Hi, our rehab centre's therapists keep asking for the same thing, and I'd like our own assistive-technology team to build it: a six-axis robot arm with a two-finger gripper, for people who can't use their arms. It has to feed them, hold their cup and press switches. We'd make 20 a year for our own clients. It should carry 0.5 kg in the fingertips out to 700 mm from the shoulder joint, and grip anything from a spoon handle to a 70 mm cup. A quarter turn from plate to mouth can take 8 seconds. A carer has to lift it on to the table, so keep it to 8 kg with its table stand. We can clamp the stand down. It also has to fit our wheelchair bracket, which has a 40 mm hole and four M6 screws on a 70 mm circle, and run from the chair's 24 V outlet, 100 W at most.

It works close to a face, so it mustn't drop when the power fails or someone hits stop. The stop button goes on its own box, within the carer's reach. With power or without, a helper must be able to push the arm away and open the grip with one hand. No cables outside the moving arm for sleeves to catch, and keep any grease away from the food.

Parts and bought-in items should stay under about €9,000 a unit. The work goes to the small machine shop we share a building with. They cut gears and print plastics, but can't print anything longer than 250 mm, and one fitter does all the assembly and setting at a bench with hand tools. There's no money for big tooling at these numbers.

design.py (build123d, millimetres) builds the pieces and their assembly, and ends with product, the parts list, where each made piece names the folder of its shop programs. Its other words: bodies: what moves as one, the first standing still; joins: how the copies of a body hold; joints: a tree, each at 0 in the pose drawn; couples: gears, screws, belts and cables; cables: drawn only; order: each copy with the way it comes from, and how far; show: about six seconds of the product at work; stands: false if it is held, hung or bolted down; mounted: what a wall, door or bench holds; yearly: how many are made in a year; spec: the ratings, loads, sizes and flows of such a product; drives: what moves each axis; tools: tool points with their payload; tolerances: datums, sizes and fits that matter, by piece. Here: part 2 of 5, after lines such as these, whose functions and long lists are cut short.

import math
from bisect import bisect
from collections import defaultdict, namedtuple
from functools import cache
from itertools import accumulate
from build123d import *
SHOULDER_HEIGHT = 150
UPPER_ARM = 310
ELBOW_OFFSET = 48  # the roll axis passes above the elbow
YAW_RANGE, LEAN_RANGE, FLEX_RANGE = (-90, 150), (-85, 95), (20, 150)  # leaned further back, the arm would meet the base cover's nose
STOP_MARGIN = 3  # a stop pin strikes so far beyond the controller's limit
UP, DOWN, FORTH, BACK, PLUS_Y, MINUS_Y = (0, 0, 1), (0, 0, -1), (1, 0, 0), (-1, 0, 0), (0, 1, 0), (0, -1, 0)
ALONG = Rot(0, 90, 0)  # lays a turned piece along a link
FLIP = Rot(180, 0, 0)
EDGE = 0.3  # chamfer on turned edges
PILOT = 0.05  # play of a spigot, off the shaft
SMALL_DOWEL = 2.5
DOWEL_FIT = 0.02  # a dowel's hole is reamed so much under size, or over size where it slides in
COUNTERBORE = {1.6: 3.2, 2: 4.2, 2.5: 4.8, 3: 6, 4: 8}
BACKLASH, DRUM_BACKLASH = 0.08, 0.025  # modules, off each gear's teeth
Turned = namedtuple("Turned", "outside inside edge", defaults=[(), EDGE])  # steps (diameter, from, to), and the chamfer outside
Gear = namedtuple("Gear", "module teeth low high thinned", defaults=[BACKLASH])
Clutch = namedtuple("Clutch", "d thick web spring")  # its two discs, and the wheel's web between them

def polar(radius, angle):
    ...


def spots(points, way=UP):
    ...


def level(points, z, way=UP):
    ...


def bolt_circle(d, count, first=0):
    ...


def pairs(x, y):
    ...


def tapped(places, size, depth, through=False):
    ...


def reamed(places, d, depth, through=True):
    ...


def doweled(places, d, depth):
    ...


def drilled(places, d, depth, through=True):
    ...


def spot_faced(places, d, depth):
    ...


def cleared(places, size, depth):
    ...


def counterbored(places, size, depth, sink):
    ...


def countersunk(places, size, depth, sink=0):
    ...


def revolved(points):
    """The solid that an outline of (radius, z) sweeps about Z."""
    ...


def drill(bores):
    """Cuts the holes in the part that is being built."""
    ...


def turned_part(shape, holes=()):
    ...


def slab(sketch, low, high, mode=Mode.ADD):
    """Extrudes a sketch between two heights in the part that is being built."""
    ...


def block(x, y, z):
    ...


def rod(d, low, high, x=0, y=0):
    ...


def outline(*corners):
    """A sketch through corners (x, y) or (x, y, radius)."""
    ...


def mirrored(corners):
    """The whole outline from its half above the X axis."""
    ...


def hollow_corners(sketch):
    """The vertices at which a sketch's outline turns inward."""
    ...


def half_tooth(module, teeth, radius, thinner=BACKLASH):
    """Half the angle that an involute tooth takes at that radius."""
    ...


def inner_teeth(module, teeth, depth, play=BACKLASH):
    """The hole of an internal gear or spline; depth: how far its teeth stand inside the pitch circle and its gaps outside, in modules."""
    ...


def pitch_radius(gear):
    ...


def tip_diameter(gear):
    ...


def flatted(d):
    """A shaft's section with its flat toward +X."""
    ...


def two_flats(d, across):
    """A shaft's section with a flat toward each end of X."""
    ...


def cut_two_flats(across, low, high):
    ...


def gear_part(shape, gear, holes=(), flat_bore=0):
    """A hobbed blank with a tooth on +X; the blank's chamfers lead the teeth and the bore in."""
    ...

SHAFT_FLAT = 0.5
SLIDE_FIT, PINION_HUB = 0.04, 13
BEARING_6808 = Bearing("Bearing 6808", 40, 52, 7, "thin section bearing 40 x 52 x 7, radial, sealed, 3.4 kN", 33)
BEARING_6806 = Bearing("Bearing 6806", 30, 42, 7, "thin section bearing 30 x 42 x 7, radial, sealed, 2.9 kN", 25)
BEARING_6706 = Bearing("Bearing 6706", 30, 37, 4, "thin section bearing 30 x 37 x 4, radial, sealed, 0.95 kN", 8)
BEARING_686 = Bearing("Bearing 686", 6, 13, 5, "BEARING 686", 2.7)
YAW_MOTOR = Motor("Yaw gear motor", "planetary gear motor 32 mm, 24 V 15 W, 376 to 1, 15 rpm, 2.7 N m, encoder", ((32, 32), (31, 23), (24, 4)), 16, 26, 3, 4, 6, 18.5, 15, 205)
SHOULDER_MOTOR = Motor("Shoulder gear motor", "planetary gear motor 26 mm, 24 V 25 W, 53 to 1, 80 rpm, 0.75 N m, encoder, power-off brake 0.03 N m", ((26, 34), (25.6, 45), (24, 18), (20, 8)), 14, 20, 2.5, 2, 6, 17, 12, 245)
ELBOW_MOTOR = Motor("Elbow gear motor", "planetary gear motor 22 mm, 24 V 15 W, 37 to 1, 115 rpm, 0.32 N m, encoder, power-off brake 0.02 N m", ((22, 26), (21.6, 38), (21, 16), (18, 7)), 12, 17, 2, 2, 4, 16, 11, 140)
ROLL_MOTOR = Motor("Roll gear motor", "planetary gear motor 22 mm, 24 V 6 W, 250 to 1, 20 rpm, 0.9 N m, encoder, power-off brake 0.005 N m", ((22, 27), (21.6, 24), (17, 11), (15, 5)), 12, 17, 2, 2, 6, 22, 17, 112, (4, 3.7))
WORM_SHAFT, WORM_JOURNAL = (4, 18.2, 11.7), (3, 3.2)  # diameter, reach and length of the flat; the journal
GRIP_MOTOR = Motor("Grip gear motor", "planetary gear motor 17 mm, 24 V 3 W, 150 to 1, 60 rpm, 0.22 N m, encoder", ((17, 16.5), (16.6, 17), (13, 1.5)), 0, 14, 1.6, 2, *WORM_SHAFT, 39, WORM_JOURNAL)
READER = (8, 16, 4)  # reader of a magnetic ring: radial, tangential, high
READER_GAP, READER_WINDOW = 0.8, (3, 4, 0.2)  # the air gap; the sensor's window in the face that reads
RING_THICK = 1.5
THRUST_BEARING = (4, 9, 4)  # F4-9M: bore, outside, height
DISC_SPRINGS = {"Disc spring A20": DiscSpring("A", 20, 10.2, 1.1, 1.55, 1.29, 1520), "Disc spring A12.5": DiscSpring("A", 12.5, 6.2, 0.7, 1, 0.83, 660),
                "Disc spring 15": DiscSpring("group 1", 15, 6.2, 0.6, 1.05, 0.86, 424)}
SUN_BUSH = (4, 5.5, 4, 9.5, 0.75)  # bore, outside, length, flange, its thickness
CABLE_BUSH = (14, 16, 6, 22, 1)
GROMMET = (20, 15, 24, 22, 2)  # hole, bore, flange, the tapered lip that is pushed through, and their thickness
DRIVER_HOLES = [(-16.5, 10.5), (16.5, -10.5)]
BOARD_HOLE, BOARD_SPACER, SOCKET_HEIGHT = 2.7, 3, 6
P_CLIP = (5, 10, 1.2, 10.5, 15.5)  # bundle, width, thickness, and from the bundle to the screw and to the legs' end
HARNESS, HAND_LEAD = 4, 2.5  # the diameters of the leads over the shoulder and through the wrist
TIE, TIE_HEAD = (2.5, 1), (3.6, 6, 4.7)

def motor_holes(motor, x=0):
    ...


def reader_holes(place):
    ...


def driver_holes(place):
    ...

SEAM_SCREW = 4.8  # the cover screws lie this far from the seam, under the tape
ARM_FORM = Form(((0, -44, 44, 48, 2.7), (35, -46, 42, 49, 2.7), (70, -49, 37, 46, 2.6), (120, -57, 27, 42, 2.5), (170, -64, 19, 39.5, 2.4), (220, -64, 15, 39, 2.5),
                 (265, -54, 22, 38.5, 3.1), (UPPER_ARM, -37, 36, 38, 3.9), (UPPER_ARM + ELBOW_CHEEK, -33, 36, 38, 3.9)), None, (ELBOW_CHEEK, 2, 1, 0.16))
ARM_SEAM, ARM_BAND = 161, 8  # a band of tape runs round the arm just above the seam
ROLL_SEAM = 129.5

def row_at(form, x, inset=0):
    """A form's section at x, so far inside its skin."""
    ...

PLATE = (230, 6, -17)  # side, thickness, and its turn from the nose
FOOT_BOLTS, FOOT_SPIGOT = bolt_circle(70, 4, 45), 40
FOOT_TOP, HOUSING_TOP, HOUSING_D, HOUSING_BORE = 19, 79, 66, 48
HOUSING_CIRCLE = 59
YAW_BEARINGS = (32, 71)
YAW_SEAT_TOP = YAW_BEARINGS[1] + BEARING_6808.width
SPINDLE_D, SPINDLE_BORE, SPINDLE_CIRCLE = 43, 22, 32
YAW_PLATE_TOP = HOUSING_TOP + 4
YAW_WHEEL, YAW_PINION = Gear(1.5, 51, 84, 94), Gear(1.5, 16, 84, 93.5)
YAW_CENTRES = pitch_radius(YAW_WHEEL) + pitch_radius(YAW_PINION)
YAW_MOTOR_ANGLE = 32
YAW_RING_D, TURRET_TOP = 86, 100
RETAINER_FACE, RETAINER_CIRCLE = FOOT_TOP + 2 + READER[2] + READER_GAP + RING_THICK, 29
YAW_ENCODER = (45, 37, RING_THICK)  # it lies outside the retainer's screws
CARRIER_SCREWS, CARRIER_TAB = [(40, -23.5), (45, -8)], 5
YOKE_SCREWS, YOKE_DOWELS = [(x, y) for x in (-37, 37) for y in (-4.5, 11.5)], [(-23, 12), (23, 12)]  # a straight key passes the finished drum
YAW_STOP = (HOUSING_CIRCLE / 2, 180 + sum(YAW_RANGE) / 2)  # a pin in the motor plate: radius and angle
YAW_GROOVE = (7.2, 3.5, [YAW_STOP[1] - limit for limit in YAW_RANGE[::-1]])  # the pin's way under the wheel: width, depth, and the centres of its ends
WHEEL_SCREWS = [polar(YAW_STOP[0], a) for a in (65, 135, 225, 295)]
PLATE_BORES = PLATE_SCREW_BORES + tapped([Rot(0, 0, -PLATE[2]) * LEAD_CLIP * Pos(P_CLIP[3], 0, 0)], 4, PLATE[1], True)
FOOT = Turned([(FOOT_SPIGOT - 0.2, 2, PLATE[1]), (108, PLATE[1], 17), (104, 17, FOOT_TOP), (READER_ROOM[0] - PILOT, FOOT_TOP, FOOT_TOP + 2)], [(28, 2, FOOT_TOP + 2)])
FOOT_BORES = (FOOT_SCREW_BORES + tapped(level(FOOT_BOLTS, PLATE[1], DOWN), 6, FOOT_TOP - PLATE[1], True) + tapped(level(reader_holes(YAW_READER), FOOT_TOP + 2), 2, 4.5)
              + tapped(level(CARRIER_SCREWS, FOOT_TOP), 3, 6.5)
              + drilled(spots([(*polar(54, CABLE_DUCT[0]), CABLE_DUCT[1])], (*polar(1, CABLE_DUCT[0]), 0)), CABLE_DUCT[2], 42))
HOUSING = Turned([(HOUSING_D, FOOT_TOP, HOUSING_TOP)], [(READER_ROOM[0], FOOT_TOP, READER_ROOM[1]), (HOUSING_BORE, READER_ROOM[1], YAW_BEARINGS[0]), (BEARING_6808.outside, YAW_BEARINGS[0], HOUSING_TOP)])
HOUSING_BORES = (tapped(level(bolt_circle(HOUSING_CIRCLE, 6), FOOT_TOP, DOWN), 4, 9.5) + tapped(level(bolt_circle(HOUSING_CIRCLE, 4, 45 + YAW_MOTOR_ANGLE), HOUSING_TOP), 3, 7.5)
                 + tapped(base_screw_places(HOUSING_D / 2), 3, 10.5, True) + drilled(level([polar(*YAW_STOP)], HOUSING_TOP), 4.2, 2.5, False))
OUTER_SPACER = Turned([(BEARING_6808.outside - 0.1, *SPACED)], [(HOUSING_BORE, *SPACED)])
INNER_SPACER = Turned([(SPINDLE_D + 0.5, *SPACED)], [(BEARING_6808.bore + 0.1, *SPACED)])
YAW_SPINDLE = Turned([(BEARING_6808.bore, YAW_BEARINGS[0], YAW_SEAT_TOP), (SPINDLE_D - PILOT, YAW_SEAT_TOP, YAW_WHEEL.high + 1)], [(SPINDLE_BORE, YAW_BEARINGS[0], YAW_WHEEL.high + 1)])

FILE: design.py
YAW_SPINDLE_BORES = tapped(level(bolt_circle(SPINDLE_CIRCLE, 6), YAW_WHEEL.high + 1), 4, 8.5) + tapped(level(bolt_circle(RETAINER_CIRCLE, 4), YAW_BEARINGS[0], DOWN), 3, 8.5)
RETAINER_END = RETAINER_FACE - RING_THICK
RETAINER = Turned([(YAW_ENCODER[1] - PILOT, RETAINER_END, RETAINER_FACE), (SPINDLE_D, RETAINER_FACE, YAW_BEARINGS[0]), (SPINDLE_BORE - PILOT, YAW_BEARINGS[0], YAW_BEARINGS[0] + 2)],
                  [(CABLE_BUSH[1], RETAINER_END, YAW_BEARINGS[0] + 2)])
RETAINER_BORES = counterbored(level(bolt_circle(RETAINER_CIRCLE, 4), RETAINER_END, DOWN), 3, YAW_BEARINGS[0] - RETAINER_END, 3.2)
YAW_RING = Turned([(YAW_RING_D, YAW_WHEEL.high, TURRET_TOP)], [(SPINDLE_D, YAW_WHEEL.high, YAW_WHEEL.high + 1), (SPINDLE_BORE, YAW_WHEEL.high + 1, TURRET_TOP)])
YAW_RING_SCREW_BORES = countersunk(level(bolt_circle(SPINDLE_CIRCLE, 6), TURRET_TOP), 4, 5, 0.1)
YAW_RING_BORES = YAW_RING_SCREW_BORES + tapped(level(YOKE_SCREWS, TURRET_TOP), 4, 6, True) + tapped(level(WHEEL_SCREWS, TURRET_TOP), 3, 6, True) + doweled(level(YOKE_DOWELS, TURRET_TOP), 4, 6)
YAW_WHEEL_BLANK = Turned([(tip_diameter(YAW_WHEEL), YAW_WHEEL.low, YAW_WHEEL.high)], [(SPINDLE_D + 0.1, YAW_WHEEL.low, YAW_WHEEL.high)])
YAW_WHEEL_BORES = counterbored(level(WHEEL_SCREWS, YAW_WHEEL.low + YAW_GROOVE[1], DOWN), 3, YAW_WHEEL.high - YAW_WHEEL.low - YAW_GROOVE[1], 3.1)
YAW_HUB_END = HOUSING_TOP + YAW_MOTOR.reach
YAW_PINION_BLANK = Turned([(tip_diameter(YAW_PINION), YAW_PINION.low, YAW_PINION.high), (PINION_HUB, YAW_PINION.high, YAW_HUB_END)], [(YAW_MOTOR.shaft - 2 * SHAFT_FLAT, YAW_PINION.low, YAW_HUB_END)])
YAW_PINION_BORES = tapped(spots([(PINION_HUB / 2, 0, YAW_PINION.high + 1.7)], FORTH), 3, 4.2, True)
YAW_PLATE_SCREW_BORES = countersunk(level(bolt_circle(HOUSING_CIRCLE, 4, 45), YAW_PLATE_TOP), 3, 4, 0.1)
YAW_MOTOR_BORES = countersunk(level(motor_holes(YAW_MOTOR, YAW_CENTRES), YAW_PLATE_TOP), 3, 4, 0.4)
YAW_PLATE_BORES = (YAW_PLATE_SCREW_BORES + YAW_MOTOR_BORES + reamed(level([(YAW_CENTRES, 0)], HOUSING_TOP, DOWN), YAW_MOTOR.boss, 4)
                   + doweled(level([polar(YAW_STOP[0], YAW_STOP[1] - YAW_MOTOR_ANGLE)], YAW_PLATE_TOP), 4, 4))


def make_table_plate(holes=PLATE_BORES):
    with BuildPart() as plate:
        with BuildSketch():
            RectangleRounded(PLATE[0], PLATE[0], 2)
            Circle(FOOT_SPIGOT / 2, mode=Mode.SUBTRACT)
        extrude(amount=PLATE[1])
        drill(holes)
    return plate.part


def make_base_foot():
    return turned_part(FOOT, FOOT_BORES)


def make_base_housing():
    return turned_part(HOUSING, HOUSING_BORES)


def make_outer_sleeve():
    return turned_part(OUTER_SPACER)


def make_inner_sleeve():
    return turned_part(INNER_SPACER)


def make_yaw_spindle():
    return turned_part(YAW_SPINDLE, YAW_SPINDLE_BORES)


def make_yaw_retainer():
    return turned_part(RETAINER, RETAINER_BORES)


def make_yaw_ring():
    return turned_part(YAW_RING, YAW_RING_BORES)


def yaw_groove():
    width, _, (first, last) = YAW_GROOVE
    with BuildSketch() as groove:
        SlotArc(Edge.make_three_point_arc(*(polar(YAW_STOP[0], a) for a in (first, (first + last) / 2, last))), width)
    return groove.sketch


def make_yaw_wheel():
    with BuildPart() as wheel:
        add(gear_part(YAW_WHEEL_BLANK, YAW_WHEEL))
        slab(yaw_groove(), YAW_WHEEL.low, YAW_WHEEL.low + YAW_GROOVE[1], Mode.SUBTRACT)
        drill(YAW_WHEEL_BORES)
    return wheel.part


def make_yaw_pinion():
    return gear_part(YAW_PINION_BLANK, YAW_PINION, YAW_PINION_BORES, YAW_MOTOR.shaft + SLIDE_FIT)


def two_circles(radius, x, small):
    """The outline of a belt round a circle at the origin and a smaller one on X."""
    angle = math.degrees(math.acos((radius - small) / x))
    (a, b), (c, d) = polar(radius, angle), polar(small, angle)
    with BuildSketch() as sketch:
        with BuildLine():
            ThreePointArc((a, b), (-radius, 0), (a, -b))
            Line((a, -b), (x + c, -d))
            ThreePointArc((x + c, -d), (x + small, 0), (x + c, d))
            Line((x + c, d), (a, b))
        make_face()
    return sketch.sketch


def make_yaw_motor_plate(holes=YAW_PLATE_BORES):
    with BuildPart() as plate:
        slab(two_circles(35, YAW_CENTRES, 18), HOUSING_TOP, YAW_PLATE_TOP)
        add(rod(BEARING_6808.outside - PILOT, YAW_SEAT_TOP, HOUSING_TOP))  # centres the plate and holds the bearings down
        add(rod(HOUSING_BORE, YAW_SEAT_TOP, YAW_PLATE_TOP), mode=Mode.SUBTRACT)
        drill(holes)
    return plate.part


MAIN_BOARD = (72, 44, 1.6)
MAIN_HOLES = [(x, y) for x in (-32.5, 32.5) for y in (-18.5, 18.5)]
MAIN_SOCKETS = {"arm": (-20.2, -20), "stop": (-4.5, -20), "supply": (8, -17), "yaw": (-5, 20), "pad": (0, 2)}  # the first four open over the board's edge
CARRIER_WALL = (59.5, 62)
MAIN_PLACE = Plane((CARRIER_WALL[1] + BOARD_SPACER, 0, 45.5), x_dir=PLUS_Y, z_dir=FORTH).location
YAW_DRIVER = Plane((CARRIER_WALL[0] - BOARD_SPACER - 1, -14, 50), x_dir=MINUS_Y, z_dir=BACK).location
CARRIER_BORES = cleared(level(CARRIER_SCREWS, FOOT_TOP + CARRIER_TAB), 3, CARRIER_TAB)
PILOT_HOLE = 1.8  # for a 2.2 tapping screw


def make_main_board():
    with BuildPart() as board:
        with BuildSketch():
            RectangleRounded(MAIN_BOARD[0], MAIN_BOARD[1], 2)
            with Locations(*MAIN_HOLES):
                Circle(BOARD_HOLE / 2, mode=Mode.SUBTRACT)
        extrude(amount=MAIN_BOARD[2])
    return board.part


def make_board_carrier():
    bosses = [MAIN_PLACE * Pos(x, y, 0) for x, y in MAIN_HOLES] + [YAW_DRIVER * Pos(x, y, 0) for x, y in DRIVER_HOLES]
    with BuildPart() as carrier:
        add(block(CARRIER_WALL, (-36, 36), (FOOT_TOP, 67.5)))
        add(block((36, CARRIER_WALL[1]), (-27, -2), (FOOT_TOP, FOOT_TOP + CARRIER_TAB)))
        add(block((49, CARRIER_WALL[1]), (-2, 0.5), (FOOT_TOP, 33)))  # rib
        add([rod(6, -5, 0).moved(boss) for boss in bosses])
        drill(drilled(bosses, PILOT_HOLE, 7) + CARRIER_BORES)
    return carrier.part


def make_tapping_screw():
    with BuildPart() as screw:
        add(revolved([(0, -6.5), (0.2, -6.5), (1.1, -4.7), (1.1, 0), (2.1, 0), (2.1, 1), (1.4, 1.8), (0, 1.8)]))
        add([block((-1, 1), (-0.25, 0.25), (0.8, 2)), block((-0.25, 0.25), (-1, 1), (0.8, 2))], mode=Mode.SUBTRACT)
    return screw.part


# ---------------------------------------------------------------- shoulder and elbow drums: two planetary stages in one ring
# Slip clutches. Each bevel wheel runs free on its sun shaft, between two bronze discs that the shaft's flats drive; the end screw sets the disc spring on the bench.
# Greased, at a friction of 0.15, the shoulder's slips at 1.75 N m (510 N) and the elbow's at 0.75 (280 N): 30 and 13 N m at the joints.
# So a helper pushes the braked arm away with 26 N at the hand, or 37 N about the shoulder, with or without power; the rings keep count of the joints
Drum = namedtuple("Drum", "name module d bearing circle recess pin hub_circle hub_screw hub_screws bevel motor motor_height motor_face motor_angle guard rim stop_pin clutch")
SHOULDER_DRUM = Drum("Shoulder", 1, 66, BEARING_6808, 59, 54, 5, 29, 3, 8, 1.25, SHOULDER_MOTOR, 13.5, 32.5, -7, 62, 10, 4, Clutch(25, 2.5, 4, "Disc spring A12.5"))
ELBOW_DRUM = Drum("Elbow", 0.7, 50, BEARING_6706, 43.5, 38.5, 4, 23.5, 2.5, 4, 1, ELBOW_MOTOR, 11.5, 28, 197, 44, 8, 3, Clutch(20, 1.8, 2.5, "Disc spring 15"))
CLUTCH_LAND, CLUTCH_RELIEF = 2, 0.2  # the width on which a disc rubs; inside it the web stands back
SUN_FLATS, SPRING_TRAVEL = BEARING_686.bore - 2 * SHAFT_FLAT, 0.25  # the shaft ends so far short of the washer
SUN_FLATS_PLAY = 0.06  # the discs slide on the flats, which are held to 0.015 each: their play counts as backlash
BEVEL_SHIM = (8, 6.1, 0.5)  # outside, bore, thickness; it sets the wheel's depth of mesh
SUN_FLOAT = 0.1  # the sun shaft's outer bearing stays off its seat's floor, and a sleeve takes the spring's force past the balls
SUN_TEETH, PLANET_TEETH, RING_TEETH, PLANETS = 16, 16, 48, 4
RING_DEPTHS, SPLINE_DEPTHS = (0.7, 1.25), (0.45, 1.1)
RIGHT_PLATE, LEFT_PLATE = (-10, -7), (31, 34)
YOKE = (1, 23)
RING_GAP, RECESS = 0.5, 1  # between a drum and the arm's plates; depth of the rings' spigots
RING_WIDTH_Z = YOKE[0] - RIGHT_PLATE[1] - RING_GAP
FIRST_STAGE, CARRIER, SECOND_STAGE = (2.4, 6.9), (7.1, 10.6), (10.8, 21.8)
INPUT_FACE, OUTPUT_FACE = FIRST_STAGE[0] - 0.2, SECOND_STAGE[1] + 0.1
FIRST_PIN, PLANET_PLAY, SPLINE_PLAY = 3, 0.03, 0.015
HUB_BOSS, HUB_SPIGOT, JOURNAL_ROOT = 18, 12, 0.5
BEVEL_TEETH, BEVEL_WIDTH, BEVEL_BACK, BEVEL_HUB = (16, 32), 5.5, 10.6, (11, 3)  # width, back face and hub diameter in modules; from the teeth to the set screw
BEVEL_ANGLE = math.degrees(math.atan2(*BEVEL_TEETH))
BEVEL_TOE = 1 - 2 * BEVEL_WIDTH / math.hypot(*BEVEL_TEETH)
GUARD_WALL, MOTOR_WALL = 2, 4
ENCODER_BAND = (26, 30)


def planet_places(drum, first=0):
    return bolt_circle(drum.module * (SUN_TEETH + PLANET_TEETH), PLANETS, first)


def bevel_apex(drum):
    return RIGHT_PLATE[0] - drum.motor_height


def bevel_root(teeth, module):
    """Radius, and distance from the apex, of a bevel gear's root at its heel."""
    cone = math.radians(BEVEL_ANGLE if teeth == BEVEL_TEETH[0] else 90 - BEVEL_ANGLE)
    return module * (teeth / 2 - 1.25 * math.cos(cone)), module * (teeth / 2 / math.tan(cone) + 1.25 * math.sin(cone))


def clutch_levels(drum):
    """From the apex outward: where shim, inner disc, wheel, outer disc, spring and washer begin."""
    _, thick, web, spring = drum.clutch
    front = round(BEVEL_TOE * bevel_root(BEVEL_TEETH[1], drum.bevel)[1], 1)
    return list(accumulate((front - thick - BEVEL_SHIM[2], BEVEL_SHIM[2], thick, web, thick, DISC_SPRINGS[spring].fitted)))


def boss_end(drum):
    return round(bevel_apex(drum) - clutch_levels(drum)[0], 1)


def shaft_end(drum):
    return round(bevel_apex(drum) - clutch_levels(drum)[-1] + SPRING_TRAVEL, 1)


def hub_shoulder(drum):
    return drum.bearing.bore + round(0.27 * (drum.bearing.outside - drum.bearing.bore))


def ring_screws(drum):
    return bolt_circle(drum.circle, 4, 22.5)


def input_screws(drum):
    return bolt_circle(drum.hub_circle, 4, drum.motor_angle + 45)


def output_screws(drum):
    return bolt_circle(drum.hub_circle - 2, drum.hub_screws, 180 / drum.hub_screws)


def bearing_ring_shape(drum):
    lip = drum.bearing.outside - round(0.33 * (drum.bearing.outside - drum.bearing.bore))
    end = RING_WIDTH_Z + RECESS - 0.2  # the spigot stays off the recess's floor
    return Turned([(drum.d, 0, RING_WIDTH_Z), (drum.recess - PILOT, RING_WIDTH_Z, end)], [(drum.bearing.outside, 0, drum.bearing.width), (lip, drum.bearing.width, end)])


def bearing_ring_bores(drum):
    return counterbored(level(ring_screws(drum), 0, DOWN), 2.5, RING_WIDTH_Z, 3) + doweled(level([(drum.circle / 2, 0)], 0, DOWN), drum.stop_pin, RING_WIDTH_Z)


def input_hub_shape(drum):
    plate, end, width = RIGHT_PLATE[1], boss_end(drum), BEARING_686.width
    return Turned([(HUB_BOSS - PILOT, end, plate), (hub_shoulder(drum), plate, plate + RING_GAP), (drum.bearing.bore, plate + RING_GAP, INPUT_FACE)],
                  [(BEARING_686.outside, end, end + width + SUN_FLOAT), (11, end + width + SUN_FLOAT, INPUT_FACE - width), (BEARING_686.outside, INPUT_FACE - width, INPUT_FACE)])


def input_hub_bores(drum):
    return tapped(level(input_screws(drum), RIGHT_PLATE[1], DOWN), drum.hub_screw, 6.2)


def output_hub_shape(drum):
    plate = LEFT_PLATE[0]
    return Turned([(drum.bearing.bore, OUTPUT_FACE, plate - RING_GAP), (hub_shoulder(drum), plate - RING_GAP, plate), (HUB_SPIGOT - PILOT, plate, plate + 2.5)], [(SUN_BUSH[1], OUTPUT_FACE, plate + 2.5)])


def output_hub_bores(drum):
    thick = LEFT_PLATE[0] - OUTPUT_FACE
    return doweled(level(planet_places(drum), OUTPUT_FACE, DOWN), drum.pin, thick) + tapped(level(output_screws(drum), LEFT_PLATE[0]), 3, thick, True)


def first_sun(drum):
    return Gear(drum.module, SUN_TEETH, FIRST_STAGE[0], FIRST_STAGE[1] - 0.1, DRUM_BACKLASH)


def second_sun(drum):
    return Gear(drum.module, SUN_TEETH, CARRIER[0], OUTPUT_FACE - SUN_BUSH[4] - 0.15, DRUM_BACKLASH)


def planet(drum, stage):
    return Gear(drum.module, PLANET_TEETH, *stage, DRUM_BACKLASH)


def sun_shaft_shape(drum):
    sun = first_sun(drum)
    return Turned([(BEARING_686.bore, shaft_end(drum), INPUT_FACE), (8, INPUT_FACE, sun.low), (tip_diameter(sun), sun.low, sun.high)])


def sun_shaft_bores(drum):
    return tapped(level([(0, 0)], shaft_end(drum), DOWN), 3, 6.5)


def sun_shape(drum):
    sun = second_sun(drum)
    return Turned([(tip_diameter(sun), sun.low, sun.high), (SUN_BUSH[0], sun.high, sun.high + 4.5)])


def planet_shape(drum, stage):
    bore = (FIRST_PIN if stage == FIRST_STAGE else drum.pin) + PLANET_PLAY
    return Turned([(tip_diameter(planet(drum, stage)), *stage)], [(bore, *stage)])


def carrier_shape(drum):
    return Turned([(drum.module * (SUN_TEETH + PLANET_TEETH) + 7, *CARRIER)], [(drum.module * (SUN_TEETH - 2 * SPLINE_DEPTHS[0]), *CARRIER)])


def carrier_bores(drum):
    return doweled(level(planet_places(drum), CARRIER[0], DOWN), FIRST_PIN, CARRIER[1] - CARRIER[0])


def carrier_spline(drum):
    return inner_teeth(drum.module, SUN_TEETH, SPLINE_DEPTHS, SPLINE_PLAY - DRUM_BACKLASH)


def ring_teeth(drum):
    return inner_teeth(drum.module, RING_TEETH, RING_DEPTHS, DRUM_BACKLASH)


def make_bearing_ring(drum):
    return turned_part(bearing_ring_shape(drum), bearing_ring_bores(drum))


def make_input_hub(drum):
    return turned_part(input_hub_shape(drum), input_hub_bores(drum))


def make_output_hub(drum):
    return turned_part(output_hub_shape(drum), output_hub_bores(drum))


def make_sun_shaft(drum):
    with BuildPart() as shaft:
        add(gear_part(sun_shaft_shape(drum), first_sun(drum), sun_shaft_bores(drum)))
        cut_two_flats(SUN_FLATS, shaft_end(drum), boss_end(drum))
    return shaft.part


def sun_sleeve_shape(drum):
    ends = (boss_end(drum) + BEARING_686.width, INPUT_FACE - BEARING_686.width)
    return Turned([(8.2, *ends)], [(BEARING_686.bore + 0.1, *ends)], 0.1)


def make_sun_sleeve(drum):
    return turned_part(sun_sleeve_shape(drum))


def drum_disc_hole():
    return two_flats(BEARING_686.bore + SLIDE_FIT, SUN_FLATS + SUN_FLATS_PLAY)


def clutch_disc(d, thick, hole):
    with BuildPart() as disc:
        with BuildSketch():
            Circle(d / 2)
            add(hole, mode=Mode.SUBTRACT)
        extrude(amount=thick)
    return disc.part


def make_clutch_disc(drum):
    return clutch_disc(drum.clutch.d, drum.clutch.thick, drum_disc_hole())


def make_sun(drum):
    with BuildPart() as sun:
        add(gear_part(sun_shape(drum), second_sun(drum)))
        fillet(sun.edges().filter_by(GeomType.CIRCLE).filter_by(lambda edge: edge.is_closed).sort_by_distance((0, 0, second_sun(drum).high))[0], JOURNAL_ROOT)
    return sun.part


def make_planet(drum, stage):
    return gear_part(planet_shape(drum, stage), planet(drum, stage))


def make_carrier(drum):
    with BuildPart() as carrier:
        add(turned_part(carrier_shape(drum), carrier_bores(drum)))
        slab(carrier_spline(drum), *CARRIER, Mode.SUBTRACT)
    return carrier.part


def bevel_teeth(teeth, module):
    """Straight teeth that run toward the apex at the origin; the gear lies toward +Z, with a tooth on +X."""
    cone = math.radians(BEVEL_ANGLE if teeth == BEVEL_TEETH[0] else 90 - BEVEL_ANGLE)
    spur = teeth / math.cos(cone)
    back, out = module * spur / 2, Vector(math.cos(cone), 0, -math.sin(cone))
    heel = Vector(module * teeth / 2, 0, module * teeth / 2 / math.tan(cone))
    flank = [polar(r, half_tooth(module, spur, r, 1.5 * BACKLASH)) for r in (back + k * module for k in (-0.5, 0, 0.5, 1))]
    flank.insert(0, (back - 1.6 * module, polar(r := back - 1.25 * module, half_tooth(module, spur, r, 1.5 * BACKLASH))[1]))
    corners = [heel + out * (x - back) + Vector(0, y, 0) for x, y in mirrored(flank)]
    tooth = Solid.make_loft([Wire.make_polygon([p * k for p in corners]) for k in (BEVEL_TOE + 0.004, 0.996)], ruled=True)
    return [tooth.rotate(Axis.Z, 360 * k / teeth) for k in range(teeth)]


def make_bevel_wheel(drum):
    """Its web has a land on each side for the clutch's discs."""
    (r, z), (front, rear), back = bevel_root(BEVEL_TEETH[1], drum.bevel), clutch_levels(drum)[2:4], round(BEVEL_BACK * drum.bevel, 1)
    bore, land, recess = (BEARING_686.bore + SLIDE_FIT) / 2, drum.clutch.d / 2 - CLUTCH_LAND, drum.clutch.d / 2 + EDGE
    with BuildPart() as wheel:
        add(revolved([(bore, front + CLUTCH_RELIEF), (land, front + CLUTCH_RELIEF), (land, front), (r * BEVEL_TOE, front), (r, z), (r, back),
                      (recess, back), (recess, rear), (land, rear), (land, rear - CLUTCH_RELIEF), (bore, rear - CLUTCH_RELIEF)]))
        add(bevel_teeth(BEVEL_TEETH[1], drum.bevel))
    return wheel.part


def pinion_screw(drum):
    """Where the set screw's top lies, with its tip on the motor's flat."""
    return spots([(drum.motor.shaft / 2 - SHAFT_FLAT + 4, 0, bevel_root(BEVEL_TEETH[0], drum.bevel)[1] + BEVEL_HUB[1])], FORTH)[0]


def make_bevel_pinion(drum):
    """Its D bore carries the torque, and seats on the end of the motor's flat, which sets the mounting distance."""
    (r, z), hub = bevel_root(BEVEL_TEETH[0], drum.bevel), BEVEL_HUB[0] * drum.bevel / 2
    seat = drum.motor_face - drum.motor.reach + drum.motor.flat
    with BuildPart() as pinion:
        add(revolved([(0, z * BEVEL_TOE), (r * BEVEL_TOE, z * BEVEL_TOE), (r, z), (hub, z + 0.6), (hub, seat), (0, seat)]))
        add(bevel_teeth(BEVEL_TEETH[0], drum.bevel))
        slab(flatted(drum.motor.shaft), 0, seat, Mode.SUBTRACT)
        drill(drilled([pinion_screw(drum) * Pos(0, 0, 2)], 3, 6.5))
    return pinion.part


def bevel_motor_bores(drum):
    return cleared(spots([(drum.motor_face - MOTOR_WALL, y, bevel_apex(drum)) for _, y in motor_holes(drum.motor)], BACK), drum.motor.screw, MOTOR_WALL)


def bevel_screw_bores(drum):
    return cleared(level(bolt_circle(drum.hub_circle, 4, 45), RIGHT_PLATE[0] - GUARD_WALL, DOWN), drum.hub_screw, GUARD_WALL)


def bevel_housing_bores(drum):
    motor = [bore._replace(place=spots([bore.place.position + Vector(MOTOR_WALL, 0, 0)], FORTH)[0]) for bore in bevel_motor_bores(drum)]
    return (bevel_screw_bores(drum) + reamed(level([(0, 0)], RIGHT_PLATE[0] - GUARD_WALL, DOWN), HUB_BOSS, GUARD_WALL)
            + motor + reamed(spots([(drum.motor_face, 0, bevel_apex(drum))], FORTH), drum.motor.boss, MOTOR_WALL))


def bevel_housing_plan(drum):
    """The dish's outside and inside, and the bounds of the motor's wall on +X."""
    half, wall = drum.motor.circle / 2 + 7, drum.motor_face - MOTOR_WALL
    with BuildSketch() as outside:
        Circle(drum.guard / 2)
        Rectangle(drum.motor_face, 2 * half, align=(Align.MIN, Align.CENTER))
        fillet(hollow_corners(outside.sketch_local), 6)
    with BuildSketch() as inside:
        Circle(min(drum.guard / 2 - GUARD_WALL, wall - 0.5))
        RectangleRounded(wall, 2 * (half - GUARD_WALL), 3.2, align=(Align.MIN, Align.CENTER))
    return outside.sketch, inside.sketch, ((wall, drum.motor_face), (3.5 - half, half - 3.5), (bevel_apex(drum) - drum.motor.boss / 2 - 3, RIGHT_PLATE[0]))


def make_bevel_housing(drum, holes=None):
    """A dish round the bevel pair; the cover is its lid."""
    floor, (outside, inside, motor_wall) = RIGHT_PLATE[0], bevel_housing_plan(drum)
    with BuildPart() as housing:
        slab(outside, floor - drum.rim, floor)
        add(block(*motor_wall))
        slab(inside, floor - drum.rim, floor - GUARD_WALL, Mode.SUBTRACT)
        drill(bevel_housing_bores(drum) if holes is None else holes)
    return housing.part


def yoke_ring_bores(drum, turn):
    place = lambda points: [polar(drum.circle / 2, turn + math.degrees(math.atan2(y, x))) for x, y in points]
    return tapped(level(place(ring_screws(drum)), YOKE[0], DOWN), 2.5, 7) + tapped(level(place((x, -y) for x, y in ring_screws(drum)), YOKE[1]), 2.5, 7)


def cut_ring_gear(drum, teeth):
    add([rod(drum.recess, YOKE[0], YOKE[0] + RECESS), rod(drum.recess, YOKE[1] - RECESS, YOKE[1])], mode=Mode.SUBTRACT)
    if teeth:
        slab(ring_teeth(drum), *YOKE, Mode.SUBTRACT)
    else:
        add(rod(drum.module * (RING_TEETH - 2 * RING_DEPTHS[0]) - 0.2, *YOKE), mode=Mode.SUBTRACT)


SHOULDER_PIN, ELBOW_PIN = 180, -sum(FLEX_RANGE) / 2  # where each yoke carries its stop pin
PEDESTAL = (TURRET_TOP - SHOULDER_HEIGHT, 7, 28.5, 21, (-10, 31.5))  # its sole, the feet's height and reach, its waist, the feet's width
HEEL = 4  # the feet's height on the left of the ring, where the cover passes over them until the stop pin strikes
TOES = (41, 16)  # they carry the screws: their reach, and their left side
ARCH = (12, 12)  # cable way between the feet
GREASE_SCREW = Rot(0, 0, 75) * Pos(SHOULDER_DRUM.d / 2, 0, 15.5) * ALONG  # the small screw in the drum's front; the way behind it opens between two teeth
GREASE_BORES = tapped([GREASE_SCREW], 3, 5) + drilled([GREASE_SCREW], 1, 8)
SHOULDER_FOOT_BORES = cleared(spots([(PEDESTAL[0] + PEDESTAL[1], x, y) for x, y in YOKE_SCREWS], FORTH), 4, PEDESTAL[1])
SHOULDER_YOKE_BORES = (yoke_ring_bores(SHOULDER_DRUM, SHOULDER_PIN) + cleared(spots([(PEDESTAL[0], x, y) for x, y in YOKE_SCREWS], BACK), 4, PEDESTAL[1])
                       + drilled(spots([(PEDESTAL[0], x, y) for x, y in YOKE_DOWELS], BACK), 4.1, 4.6, False) + GREASE_BORES)


def make_shoulder_yoke(holes=SHOULDER_YOKE_BORES, teeth=True):
    sole, high, reach, waist, width = PEDESTAL
    with BuildSketch() as side:
        Circle(SHOULDER_DRUM.d / 2)
        add(outline(*mirrored([(sole, TOES[0]), (sole + high, TOES[0]), (sole + high, waist + 5), (sole + high + 4, waist), (-10, waist)])))
        fillet(hollow_corners(side.sketch_local), 5.2)
    with BuildPart() as yoke:
        slab(side.sketch, *YOKE)
        add(block((sole, sole + high), (-TOES[0], TOES[0]), (TOES[1], YOKE[1])), mode=Mode.SUBTRACT)
        add(block((sole, sole + high), (-TOES[0], TOES[0]), (width[0], TOES[1])))
        add(block((sole, sole + high), (-reach, reach), (width[0], YOKE[1])))
        add(block((sole, sole + HEEL), (-reach, reach), width))
        slab(outline(*mirrored([(sole - 1, ARCH[0]), (sole + ARCH[1], ARCH[0], 6)])), *width, Mode.SUBTRACT)
        cut_ring_gear(SHOULDER_DRUM, teeth)
        drill(holes)
    return yoke.part


ROLL_BACK, YOKE_ARM = 75, 17  # the roll unit's seat, and the Z of the yoke's thinner arm
ROLL_SCREWS, ROLL_DOWELS = (19, 9), (15.5, 14.5)  # from the roll axis: Y and Z
ROLL_DRIVER = Pos(42, -ELBOW_OFFSET, YOKE_ARM)
ELBOW_YOKE_BORES = (yoke_ring_bores(ELBOW_DRUM, ELBOW_PIN) + tapped(level(driver_holes(ROLL_DRIVER), YOKE_ARM), 2.5, 5)
                    + tapped(spots([(ROLL_BACK, y - ELBOW_OFFSET, ROLL_SCREWS[1]) for y in (-ROLL_SCREWS[0], ROLL_SCREWS[0])], FORTH), 4, 8.5)
                    + drilled(spots([(ROLL_BACK, y - ELBOW_OFFSET, ROLL_DOWELS[1]) for y in (-ROLL_DOWELS[0], ROLL_DOWELS[0])], FORTH), SMALL_DOWEL + 0.05, 4, False))


def make_elbow_yoke(holes=ELBOW_YOKE_BORES, teeth=True):
    axis, pad = -ELBOW_OFFSET, (ROLL_SCREWS[0] - 6, ROLL_SCREWS[0] + 6)
    with BuildSketch() as side:
        Circle(ELBOW_DRUM.d / 2)
        add(outline((-8, -10), (18, -54, 20), (56, axis - pad[1], 20), (ROLL_BACK, axis - pad[1]), (ROLL_BACK, axis - pad[0]), (64, axis - pad[0] + 1, 5.2), (64, axis + pad[0] - 1, 5.2),
                    (ROLL_BACK, axis + pad[0]), (ROLL_BACK, axis + pad[1]), (45, axis + pad[1], 20), (10, -8)))
        fillet(hollow_corners(side.sketch_local), 5.2)
        with Locations((44, axis + 3)):
            Circle(12, mode=Mode.SUBTRACT)
    with BuildPart() as yoke:
        slab(side.sketch, YOKE[0], YOKE_ARM)
        add(rod(ELBOW_DRUM.d, YOKE_ARM, YOKE[1]).rotate(Axis.Z, -50))
        cut_ring_gear(ELBOW_DRUM, teeth)
        drill(holes)
    return yoke.part


# ---------------------------------------------------------------- upper arm's frame
BULKHEAD_THICK, BULKHEAD_HALF, BULKHEAD_SCREW = 8, 32, 11
arm_middle = lambda x: round(sum(row_at(ARM_FORM, x)[1:3]) / 2)
ARM_FRAMES = [(x, arm_middle(x), BULKHEAD_HALF) for x in (82, 146, 176, 238)]
ARM_DRIVERS = [Pos(x, arm_middle(x), RIGHT_PLATE[1]) * Rot(0, 0, turn) for x, turn in ((117, -9), (207, 0))]
DRUM_AT = {SHOULDER_DRUM: 0, ELBOW_DRUM: UPPER_ARM}
ARM_READERS = {drum: Pos(x, 0, LEFT_PLATE[0]) * Rot(0, 0, drum.motor_angle) * Pos(drum.d / 2 + 2 + READER_GAP + READER[0] / 2, 0, 0) * FLIP for drum, x in DRUM_AT.items()}
BULKHEAD_POINTS = [(x, y + way * BULKHEAD_SCREW) for x, y, _ in ARM_FRAMES for way in (-1, 1)]
shifted = lambda points, dx: [(x + dx, y) for x, y in points]
RIGHT_PLATE_SCREW_BORES = countersunk(level(BULKHEAD_POINTS, RIGHT_PLATE[0], DOWN), 3, 3, 0.1)
RIGHT_PLATE_BORES = (RIGHT_PLATE_SCREW_BORES + [b for place in ARM_DRIVERS for b in tapped(level(driver_holes(place), RIGHT_PLATE[0], DOWN), 2.5, 3, True)]
                     + [b for drum, x in DRUM_AT.items() for b in cleared(level(shifted(input_screws(drum), x), RIGHT_PLATE[0], DOWN), drum.hub_screw, 3) + reamed(level([(x, 0)], RIGHT_PLATE[0], DOWN), HUB_BOSS, 3)])
LEFT_PLATE_SCREW_BORES = countersunk(level(BULKHEAD_POINTS, LEFT_PLATE[1]), 3, 3, 0.1)
LEFT_HUB_BORES = {drum: countersunk(level(shifted(output_screws(drum), x), LEFT_PLATE[1]), 3, 3, 0.1) for drum, x in DRUM_AT.items()}
HARNESS_CLIP = Pos(28, -4, LEFT_PLATE[1]) * Rot(0, 0, 85)  # the shoulder's loop ends here; the harness lies still where it enters the frame
GROMMET_AT = (64, arm_middle(64))
LEFT_PLATE_BORES = (LEFT_PLATE_SCREW_BORES + tapped([HARNESS_CLIP * Pos(P_CLIP[3], 0, 0)], 4, 3, True)
                    + [b for drum, x in DRUM_AT.items() for b in LEFT_HUB_BORES[drum] + reamed(level([(x, 0)], LEFT_PLATE[1]), HUB_SPIGOT, 3)
                       + tapped(level(reader_holes(ARM_READERS[drum]), LEFT_PLATE[1]), 2, 3, True)])


def arm_strip(half):
    """The band that follows the upper arm's bow from axis to axis."""
    knees = [(60, arm_middle(60)), (165, arm_middle(165)), (252, ARM_FRAMES[3][1])]
    return outline((0, half), *((x, y + half, 150) for x, y in knees), (UPPER_ARM - 4, half - 1), (UPPER_ARM + 4, 1 - half), *((x, y - half, 150) for x, y in knees[::-1]), (0, -half))


def stop_notch(drum, first, last):
    """The room in which a yoke's stop pin travels between two angles."""
    spare = STOP_MARGIN + math.degrees(drum.stop_pin / drum.circle)
    first, last, inner = first - spare, last + spare, (drum.circle - drum.stop_pin) / 2 - 0.7
    with BuildSketch() as notch:
        with BuildLine():
            for r in (inner, inner + 12):
                ThreePointArc(polar(r, first), polar(r, (first + last) / 2), polar(r, last))
            for a in (first, last):
                Line(polar(inner, a), polar(inner + 12, a))
        make_face()
    return notch.sketch.moved(Pos(DRUM_AT[drum], 0, 0))


def make_arm_plate_right(holes=RIGHT_PLATE_BORES):
    with BuildPart() as plate:
        with BuildSketch(Plane.XY.offset(RIGHT_PLATE[0])):
            add(arm_strip(19))
            for drum, x in DRUM_AT.items():
                with Locations((x, 0)):
                    Circle(drum.d / 2)
            add(stop_notch(SHOULDER_DRUM, SHOULDER_PIN - LEAN_RANGE[1], SHOULDER_PIN - LEAN_RANGE[0]), mode=Mode.SUBTRACT)
            add(stop_notch(ELBOW_DRUM, ELBOW_PIN + FLEX_RANGE[0], ELBOW_PIN + FLEX_RANGE[1]), mode=Mode.SUBTRACT)
            with Locations((ARM_SEAM, arm_middle(ARM_SEAM))):
                Circle(8, mode=Mode.SUBTRACT)  # the motors' leads
        extrude(amount=RIGHT_PLATE[1] - RIGHT_PLATE[0])
        drill(holes)
    return plate.part


def make_arm_plate_left(holes=LEFT_PLATE_BORES):
    with BuildPart() as plate:
        with BuildSketch(Plane.XY.offset(LEFT_PLATE[0])):
            add(arm_strip(16.5))
            for radius, x in zip((24, 17), DRUM_AT.values()):
                with Locations((x, 0)):
                    Circle(radius)
            with Locations(GROMMET_AT):
                Circle(GROMMET[0] / 2, mode=Mode.SUBTRACT)
            for x, length, turn in ((114, 44, -9), (207, 42, -3)):  # they open on the drivers' plugs
                with Locations((x, arm_middle(x))):
                    SlotOverall(length, 13, rotation=turn, mode=Mode.SUBTRACT)
        extrude(amount=LEFT_PLATE[1] - LEFT_PLATE[0])
        drill(holes)
    return plate.part


def cross_piece_bores(half, screw, sides, thick):
    """A cross piece lies in XY: X runs to the two seams, Y is the link's Z."""
    ends = [b for way in (-1, 1) for b in tapped(spots([(way * half, y, thick / 2) for y in (-SEAM_SCREW, SEAM_SCREW)], (way, 0, 0)), 3, 7.5)]
    return ends + [b for y, way in zip(sides, (MINUS_Y, PLUS_Y)) for b in tapped(spots([(x, y, thick / 2) for x in (-screw, screw)], way), 3, 7)]


def cross_outline(half, flank, sides, low=-9):
    corners = [(flank, sides[0]), (flank, low, 3.2), (half, low)] if sides[0] < low else [(flank + 6.5, sides[0], 3.2), (flank + 10, low), (half, low)]
    corners += [(half, 9), (flank, 9, 3.2), (flank, sides[1])]
    return outline(*corners, *((-x, *rest) for x, *rest in corners[::-1]))


BULKHEAD_FLANK, BULKHEAD_WINDOW = 15.5, 7.5
TIE_HEIGHT, TIE_PITCH = 17, 5

BULKHEAD_BORES = (cross_piece_bores(BULKHEAD_HALF, BULKHEAD_SCREW, (RIGHT_PLATE[1], LEFT_PLATE[0]), BULKHEAD_THICK)
                  + drilled(spots([(-BULKHEAD_FLANK, TIE_HEIGHT + way * TIE_PITCH / 2, BULKHEAD_THICK / 2) for way in (-1, 1)], BACK), 3, BULKHEAD_FLANK - BULKHEAD_WINDOW))
ACROSS = Plane((0, 0, 0), x_dir=PLUS_Y, z_dir=FORTH).location  # stands a cross piece in its link
TIED = {"Shoulder": (ARM_FRAMES[0], HARNESS), "Elbow": (ARM_FRAMES[3], 3)}  # the bulkhead that holds the harness next to each joint's loop, and the harness's diameter


def make_bulkhead(holes=BULKHEAD_BORES):
    with BuildPart() as bulkhead:
        slab(cross_outline(BULKHEAD_HALF, BULKHEAD_FLANK, (RIGHT_PLATE[1], LEFT_PLATE[0])), 0, BULKHEAD_THICK)
        slab(outline(*[(way * BULKHEAD_WINDOW, y, 5) for way, y in ((-1, 0), (1, 0), (1, 27), (-1, 27))]), 0, BULKHEAD_THICK, Mode.SUBTRACT)
        drill(holes)
    return bulkhead.part


def make_cable_tie(harness, wall=BULKHEAD_FLANK - BULKHEAD_WINDOW):
    """Drawn through a wall's two holes, or past a tongue, and round the harness, with its head on the far side."""
    (width, thick), (high, long, wide) = TIE, TIE_HEAD
    bight = wall + harness - (TIE_PITCH - thick) / 2
    with BuildPart() as tie:
        with BuildSketch():
            with Locations((bight / 2, 0)):
                SlotCenterToCenter(bight, TIE_PITCH + thick)
                SlotCenterToCenter(bight, TIE_PITCH - thick, mode=Mode.SUBTRACT)
        extrude(amount=width / 2, both=True)
        add(block((-high, 0), (-long / 2, long / 2), (-wide / 2, wide / 2)))
    return tie.part


# ---------------------------------------------------------------- forearm roll: Z along the forearm, the motor on +X
ROLL_FACE, ROLL_FRONT, ROOT_FACE = 80, 127, 133
ROLL_D, ROLL_CHAMBER, ROLL_SHOULDER, ROLL_BORE, ROLL_SPIGOT, ROLL_CIRCLE = 56, 44, 33, 11, 15, 23
ROLL_BEARINGS = (101, ROLL_FRONT - BEARING_6806.width)
CLAMP_THICK = 2
ROLL_WHEEL, ROLL_PINION = Gear(1, 36, ROLL_FACE + READER[2] + READER_GAP + CLAMP_THICK, 99), Gear(1, 16, 87.5, 97.5)
ROLL_WINDOW = (10.5, ROLL_BEARINGS[0])  # for the pinion and its bridge: half its width, and its end
ROLL_CENTRES = pitch_radius(ROLL_WHEEL) + pitch_radius(ROLL_PINION)
ROLL_HOUSING_SCREWS = [polar(25, a) for a in (53, 156, 204, 307)]
REAR_COVER_SCREWS = bolt_circle(49, 4, 45)
ROLL_RING, ROLL_WHEEL_CIRCLE = (38, 29, RING_THICK), 21  # the encoder's ring lies outside the wheel's screws, on their clamp ring
ROLL_READER = Pos(-16.5, 0, ROLL_FACE)
# A bridge carries the end of the motor's shaft, and three quarters of the tooth force: 29 N stay on the gear head, and 43 N at the peak. The journal lines it up before its screws are drawn
PINION_BUSH = (6, ROLL_MOTOR.tip[0], 3)  # outside, bore, length
BRIDGE_DECK, BRIDGE_SPAN, BRIDGE_SCREWS = (ROLL_PINION.high + 0.3, ROLL_PINION.high + 0.3 + PINION_BUSH[2]), 9.5, pairs(32.5, 13)
BRIDGE_PLAN = [(21.5, 3, 2), (31, 17.5, 3), (36, 17.5, 3)]
BRIDGE_BORES = tapped(level(BRIDGE_SCREWS, ROLL_FACE, DOWN), 3, 8.5) + reamed(level([(ROLL_CENTRES, 0)], BRIDGE_DECK[0], DOWN), PINION_BUSH[0], PINION_BUSH[2])
BRIDGE_SCREW_BORES = cleared(level(BRIDGE_SCREWS, ROLL_BACK, DOWN), 3, ROLL_FACE - ROLL_BACK)
ROLL_PLATE_DOWELS = pairs(-ROLL_DOWELS[1], ROLL_DOWELS[0])
ROLL_YOKE_BORES = countersunk(level(pairs(-ROLL_SCREWS[1], ROLL_SCREWS[0]), ROLL_FACE), 4, ROLL_FACE - ROLL_BACK, 0.1)
ROLL_MOTOR_BORES = counterbored(level(motor_holes(ROLL_MOTOR, ROLL_CENTRES), ROLL_FACE), 2, ROLL_FACE - ROLL_BACK, 2.2)
ROLL_PLATE_SCREW_BORES = cleared(level(ROLL_HOUSING_SCREWS, ROLL_BACK, DOWN), 3, ROLL_FACE - ROLL_BACK)
ROLL_PLATE_BORES = (ROLL_YOKE_BORES + ROLL_MOTOR_BORES + ROLL_PLATE_SCREW_BORES + BRIDGE_SCREW_BORES + tapped(level(reader_holes(ROLL_READER), ROLL_FACE), 2, ROLL_FACE - ROLL_BACK, True)
                    + doweled(level(ROLL_PLATE_DOWELS, ROLL_BACK, DOWN), SMALL_DOWEL, ROLL_FACE - ROLL_BACK)
                    + reamed(level([(ROLL_CENTRES, 0)], ROLL_FACE), ROLL_MOTOR.boss, ROLL_FACE - ROLL_BACK) + reamed(level([(0, 0)], ROLL_BACK, DOWN), CABLE_BUSH[1], ROLL_FACE - ROLL_BACK))
ROLL_HOUSING = Turned([(ROLL_D - PILOT, ROLL_FACE, ROLL_FRONT)], [(ROLL_CHAMBER, ROLL_FACE, ROLL_BEARINGS[0]), (BEARING_6806.outside, ROLL_BEARINGS[0], ROLL_BEARINGS[0] + BEARING_6806.width),
                      (38, ROLL_BEARINGS[0] + BEARING_6806.width, ROLL_BEARINGS[1]), (BEARING_6806.outside, ROLL_BEARINGS[1], ROLL_FRONT)])
ROLL_HOUSING_BORES = tapped(level(ROLL_HOUSING_SCREWS, ROLL_FACE, DOWN), 3, 8.5) + tapped(level(REAR_COVER_SCREWS, ROLL_FRONT), 2.5, 7)
REAR_COVER_BORES = [bore._replace(place=ALONG * bore.place) for bore in countersunk(level(REAR_COVER_SCREWS, ROLL_SEAM), 2.5, ROLL_SEAM - ROLL_FRONT, 0.1)]
ROLL_SPINDLE = Turned([(ROLL_SPIGOT - PILOT, ROLL_BEARINGS[0] - 4, ROLL_BEARINGS[0]), (BEARING_6806.bore, ROLL_BEARINGS[0], ROLL_FRONT), (ROLL_SHOULDER, ROLL_FRONT, ROOT_FACE), (ROLL_SPIGOT - PILOT, ROOT_FACE, ROOT_FACE + 3)],
                      [(ROLL_BORE, ROLL_BEARINGS[0] - 4, ROOT_FACE + 3)])
ROLL_SPINDLE_BORES = tapped(level(bolt_circle(ROLL_WHEEL_CIRCLE, 4), ROLL_BEARINGS[0], DOWN), 2.5, 7.5) + tapped(level(bolt_circle(ROLL_CIRCLE, 4, 45), ROOT_FACE), 3, 7.5)
ROLL_WHEEL_BLANK = Turned([(tip_diameter(ROLL_WHEEL), ROLL_WHEEL.low, ROLL_WHEEL.high), (ROLL_SHOULDER, ROLL_WHEEL.high, ROLL_BEARINGS[0])], [(ROLL_SPIGOT, ROLL_WHEEL.low, ROLL_BEARINGS[0])])
ROLL_WHEEL_BORES = cleared(level(bolt_circle(ROLL_WHEEL_CIRCLE, 4), ROLL_WHEEL.low, DOWN), 2.5, ROLL_BEARINGS[0] - ROLL_WHEEL.low)
ROLL_CLAMP = Turned([(ROLL_RING[1] - PILOT, 0, CLAMP_THICK), (ROLL_SPIGOT - PILOT, CLAMP_THICK, 5)], [(ROLL_BORE, 0, 5)])
ROLL_CLAMP_BORES = countersunk(level(bolt_circle(ROLL_WHEEL_CIRCLE, 4), 0, DOWN), 2.5, CLAMP_THICK, 0.1)
ROLL_HUB_END = ROLL_FACE + 1
ROLL_PINION_BLANK = Turned([(PINION_HUB, ROLL_HUB_END, ROLL_PINION.low), (tip_diameter(ROLL_PINION), ROLL_PINION.low, ROLL_PINION.high)], [(ROLL_MOTOR.shaft - 2 * SHAFT_FLAT, ROLL_HUB_END, ROLL_PINION.high)])
ROLL_PINION_BORES = tapped(spots([(PINION_HUB / 2, 0, (ROLL_HUB_END + ROLL_PINION.low) / 2)], FORTH), 3, 4.2, True)


def make_roll_motor_plate(holes=ROLL_PLATE_BORES):
    radius, turn, end = ROLL_D / 2 + 3, 68, 37.5
    x, y = polar(radius, turn)
    corner = y - (end - x) / math.tan(math.radians(turn))
    with BuildSketch() as plan:
        with BuildLine():
            ThreePointArc((x, y), (-radius, 0), (x, -y))
            Polyline((x, y), (end, corner), (end, -corner), (x, -y))
        make_face()
        fillet(plan.vertices().group_by(Axis.X)[-1], 4)
    with BuildPart() as plate:
        slab(plan.sketch, ROLL_BACK, ROLL_FACE + 1)
        add([rod(ROLL_D, ROLL_FACE, ROLL_FACE + 1), block((15, 45), (-radius, radius), (ROLL_FACE, ROLL_FACE + 1))], mode=Mode.SUBTRACT)  # centres the housing
        drill(holes)
    return plate.part


def make_roll_pinion_bridge(holes=BRIDGE_BORES):
    with BuildPart() as bridge:
        slab(outline(*mirrored(BRIDGE_PLAN)), ROLL_FACE, BRIDGE_DECK[1])
        add(block((0, 45), (-BRIDGE_SPAN, BRIDGE_SPAN), (ROLL_FACE, BRIDGE_DECK[0])), mode=Mode.SUBTRACT)
        drill(holes)
    return bridge.part


def make_roll_housing(holes=ROLL_HOUSING_BORES):
    with BuildPart() as housing:
        add(turned_part(ROLL_HOUSING, holes))
        add(block((0, ROLL_D), (-ROLL_WINDOW[0], ROLL_WINDOW[0]), (ROLL_FACE, ROLL_WINDOW[1])), mode=Mode.SUBTRACT)
    return housing.part


def make_roll_spindle():
    return turned_part(ROLL_SPINDLE, ROLL_SPINDLE_BORES)


def make_roll_wheel():
    return gear_part(ROLL_WHEEL_BLANK, ROLL_WHEEL, ROLL_WHEEL_BORES)


def make_roll_clamp_ring():
    return turned_part(ROLL_CLAMP, ROLL_CLAMP_BORES)


def make_roll_pinion():
    return gear_part(ROLL_PINION_BLANK, ROLL_PINION, ROLL_PINION_BORES, ROLL_MOTOR.shaft + SLIDE_FIT)


# ---------------------------------------------------------------- worm set of wrist, hand roll and grip: the wheel on Z, the worm along X on +Y
WORM_HEIGHT, WORM_PITCH_D, WORM_LENGTH = 9.3, 10, 8
WORM_WHEEL = Gear(0.8, 30, WORM_HEIGHT - 3, WORM_HEIGHT + 3)
WORM_CENTRES = pitch_radius(WORM_WHEEL) + WORM_PITCH_D / 2
WORM_LEAD = round(math.pi * WORM_WHEEL.module, 3)
WORM_TIP, WORM_ROOT = WORM_PITCH_D + 2 * WORM_WHEEL.module, WORM_PITCH_D - 2.5 * WORM_WHEEL.module
WORM_BORE = GRIP_MOTOR.shaft + SLIDE_FIT
WORM_GROOVE = 0.55  # width of the groove's floor
WORM_GAP = WORM_LENGTH / 2 + THRUST_BEARING[2] + 0.02  # from the middle to the tail's wall, and to the shim
WORM_SHIM = (8, 4.1, 0.3)  # outside, bore, thickness; picked from 0.1 to 0.5 in steps of 0.05, it leaves the worm 0.05 of end play at most
WORM_SEAT = WORM_GAP + WORM_SHIM[2]  # the motor's wall
WORM_BUSH_D, WORM_BUSHES = 6, {"Motor bush": (GRIP_MOTOR.shaft + SLIDE_FIT, 2.5), "Tail bush": (WORM_JOURNAL[0], 2.5)}  # bore and length; the shaft's shoulder stays 0.8 off the tail bush
WORM_FACE, WORM_TAIL = WORM_SEAT + 2.7, WORM_GAP + WORM_BUSHES["Tail bush"][1]
WORM_NEAR, WORM_BACK = WORM_CENTRES - 6, (WORM_CENTRES + 6.2, WORM_CENTRES + 10.9)
# The floor is a cradle: bearings and worm lie on it just under their axis, and the shaft's journal picks them up
WORM_LEDGE, WORM_FLOOR, WORM_CORNER = WORM_HEIGHT - THRUST_BEARING[1] / 2 - 0.1, WORM_HEIGHT - WORM_TIP / 2 - 0.2, 1.6
WORM_SCREWS = [(x, sum(WORM_BACK) / 2) for x in (0.5, 7.5)]
WORM_DOWELS = [(x, WORM_NEAR + 2.2) for x in (-6.5, 6.5)]  # right under the mesh: they take its forces, and set the centre distance
WHEEL_BORE, WHEEL_HUB, WHEEL_RIM = 15, 21, tip_diameter(WORM_WHEEL) + WORM_WHEEL.module
WORM_AXIS = Plane((0, WORM_CENTRES, WORM_HEIGHT), x_dir=MINUS_Y, z_dir=BACK).location
WORM_MOTOR_BORES = cleared(spots([(WORM_SEAT, WORM_CENTRES, WORM_HEIGHT + y) for _, y in motor_holes(GRIP_MOTOR)], BACK), 1.6, WORM_FACE - WORM_SEAT)
SCREW_CHANNEL = spots([(-WORM_TAIL, WORM_CENTRES, WORM_HEIGHT - GRIP_MOTOR.circle / 2)], BACK)  # to the motor's lower screw
WORM_BRACKET_BORES = (tapped(level(WORM_SCREWS, 0, DOWN), 2.5, 6.5) + reamed(level(WORM_DOWELS, 0, DOWN), SMALL_DOWEL + DOWEL_FIT, WORM_LEDGE)
                      + cleared(spots([(WORM_FACE, WORM_CENTRES, WORM_HEIGHT + y) for _, y in motor_holes(GRIP_MOTOR)], FORTH), 1.6, WORM_FACE - WORM_SEAT)
                      + reamed(spots([(WORM_FACE, WORM_CENTRES, WORM_HEIGHT)], FORTH), WORM_BUSH_D, WORM_FACE + WORM_TAIL)
                      + spot_faced(SCREW_CHANNEL, COUNTERBORE[1.6], WORM_TAIL + WORM_SEAT))
WORM_BLANK = Turned([(WORM_TIP, -WORM_LENGTH / 2, WORM_LENGTH / 2)], [(GRIP_MOTOR.shaft - 2 * SHAFT_FLAT, -WORM_LENGTH / 2, WORM_LENGTH / 2)], 2 * WORM_WHEEL.module)  # the thread runs out blunt
WHEEL_NOSE = (17.6, -0.2, 3)  # the hand roll's wheel bears with it on a bearing's inner ring, and carries the encoder's ring on it
WORM_WHEEL_BLANK = Turned([WHEEL_NOSE, (WHEEL_HUB, WHEEL_NOSE[2], WORM_WHEEL.low), (WHEEL_RIM, WORM_WHEEL.low, WORM_WHEEL.high)], [(WHEEL_BORE, WHEEL_NOSE[1], WORM_WHEEL.high)])
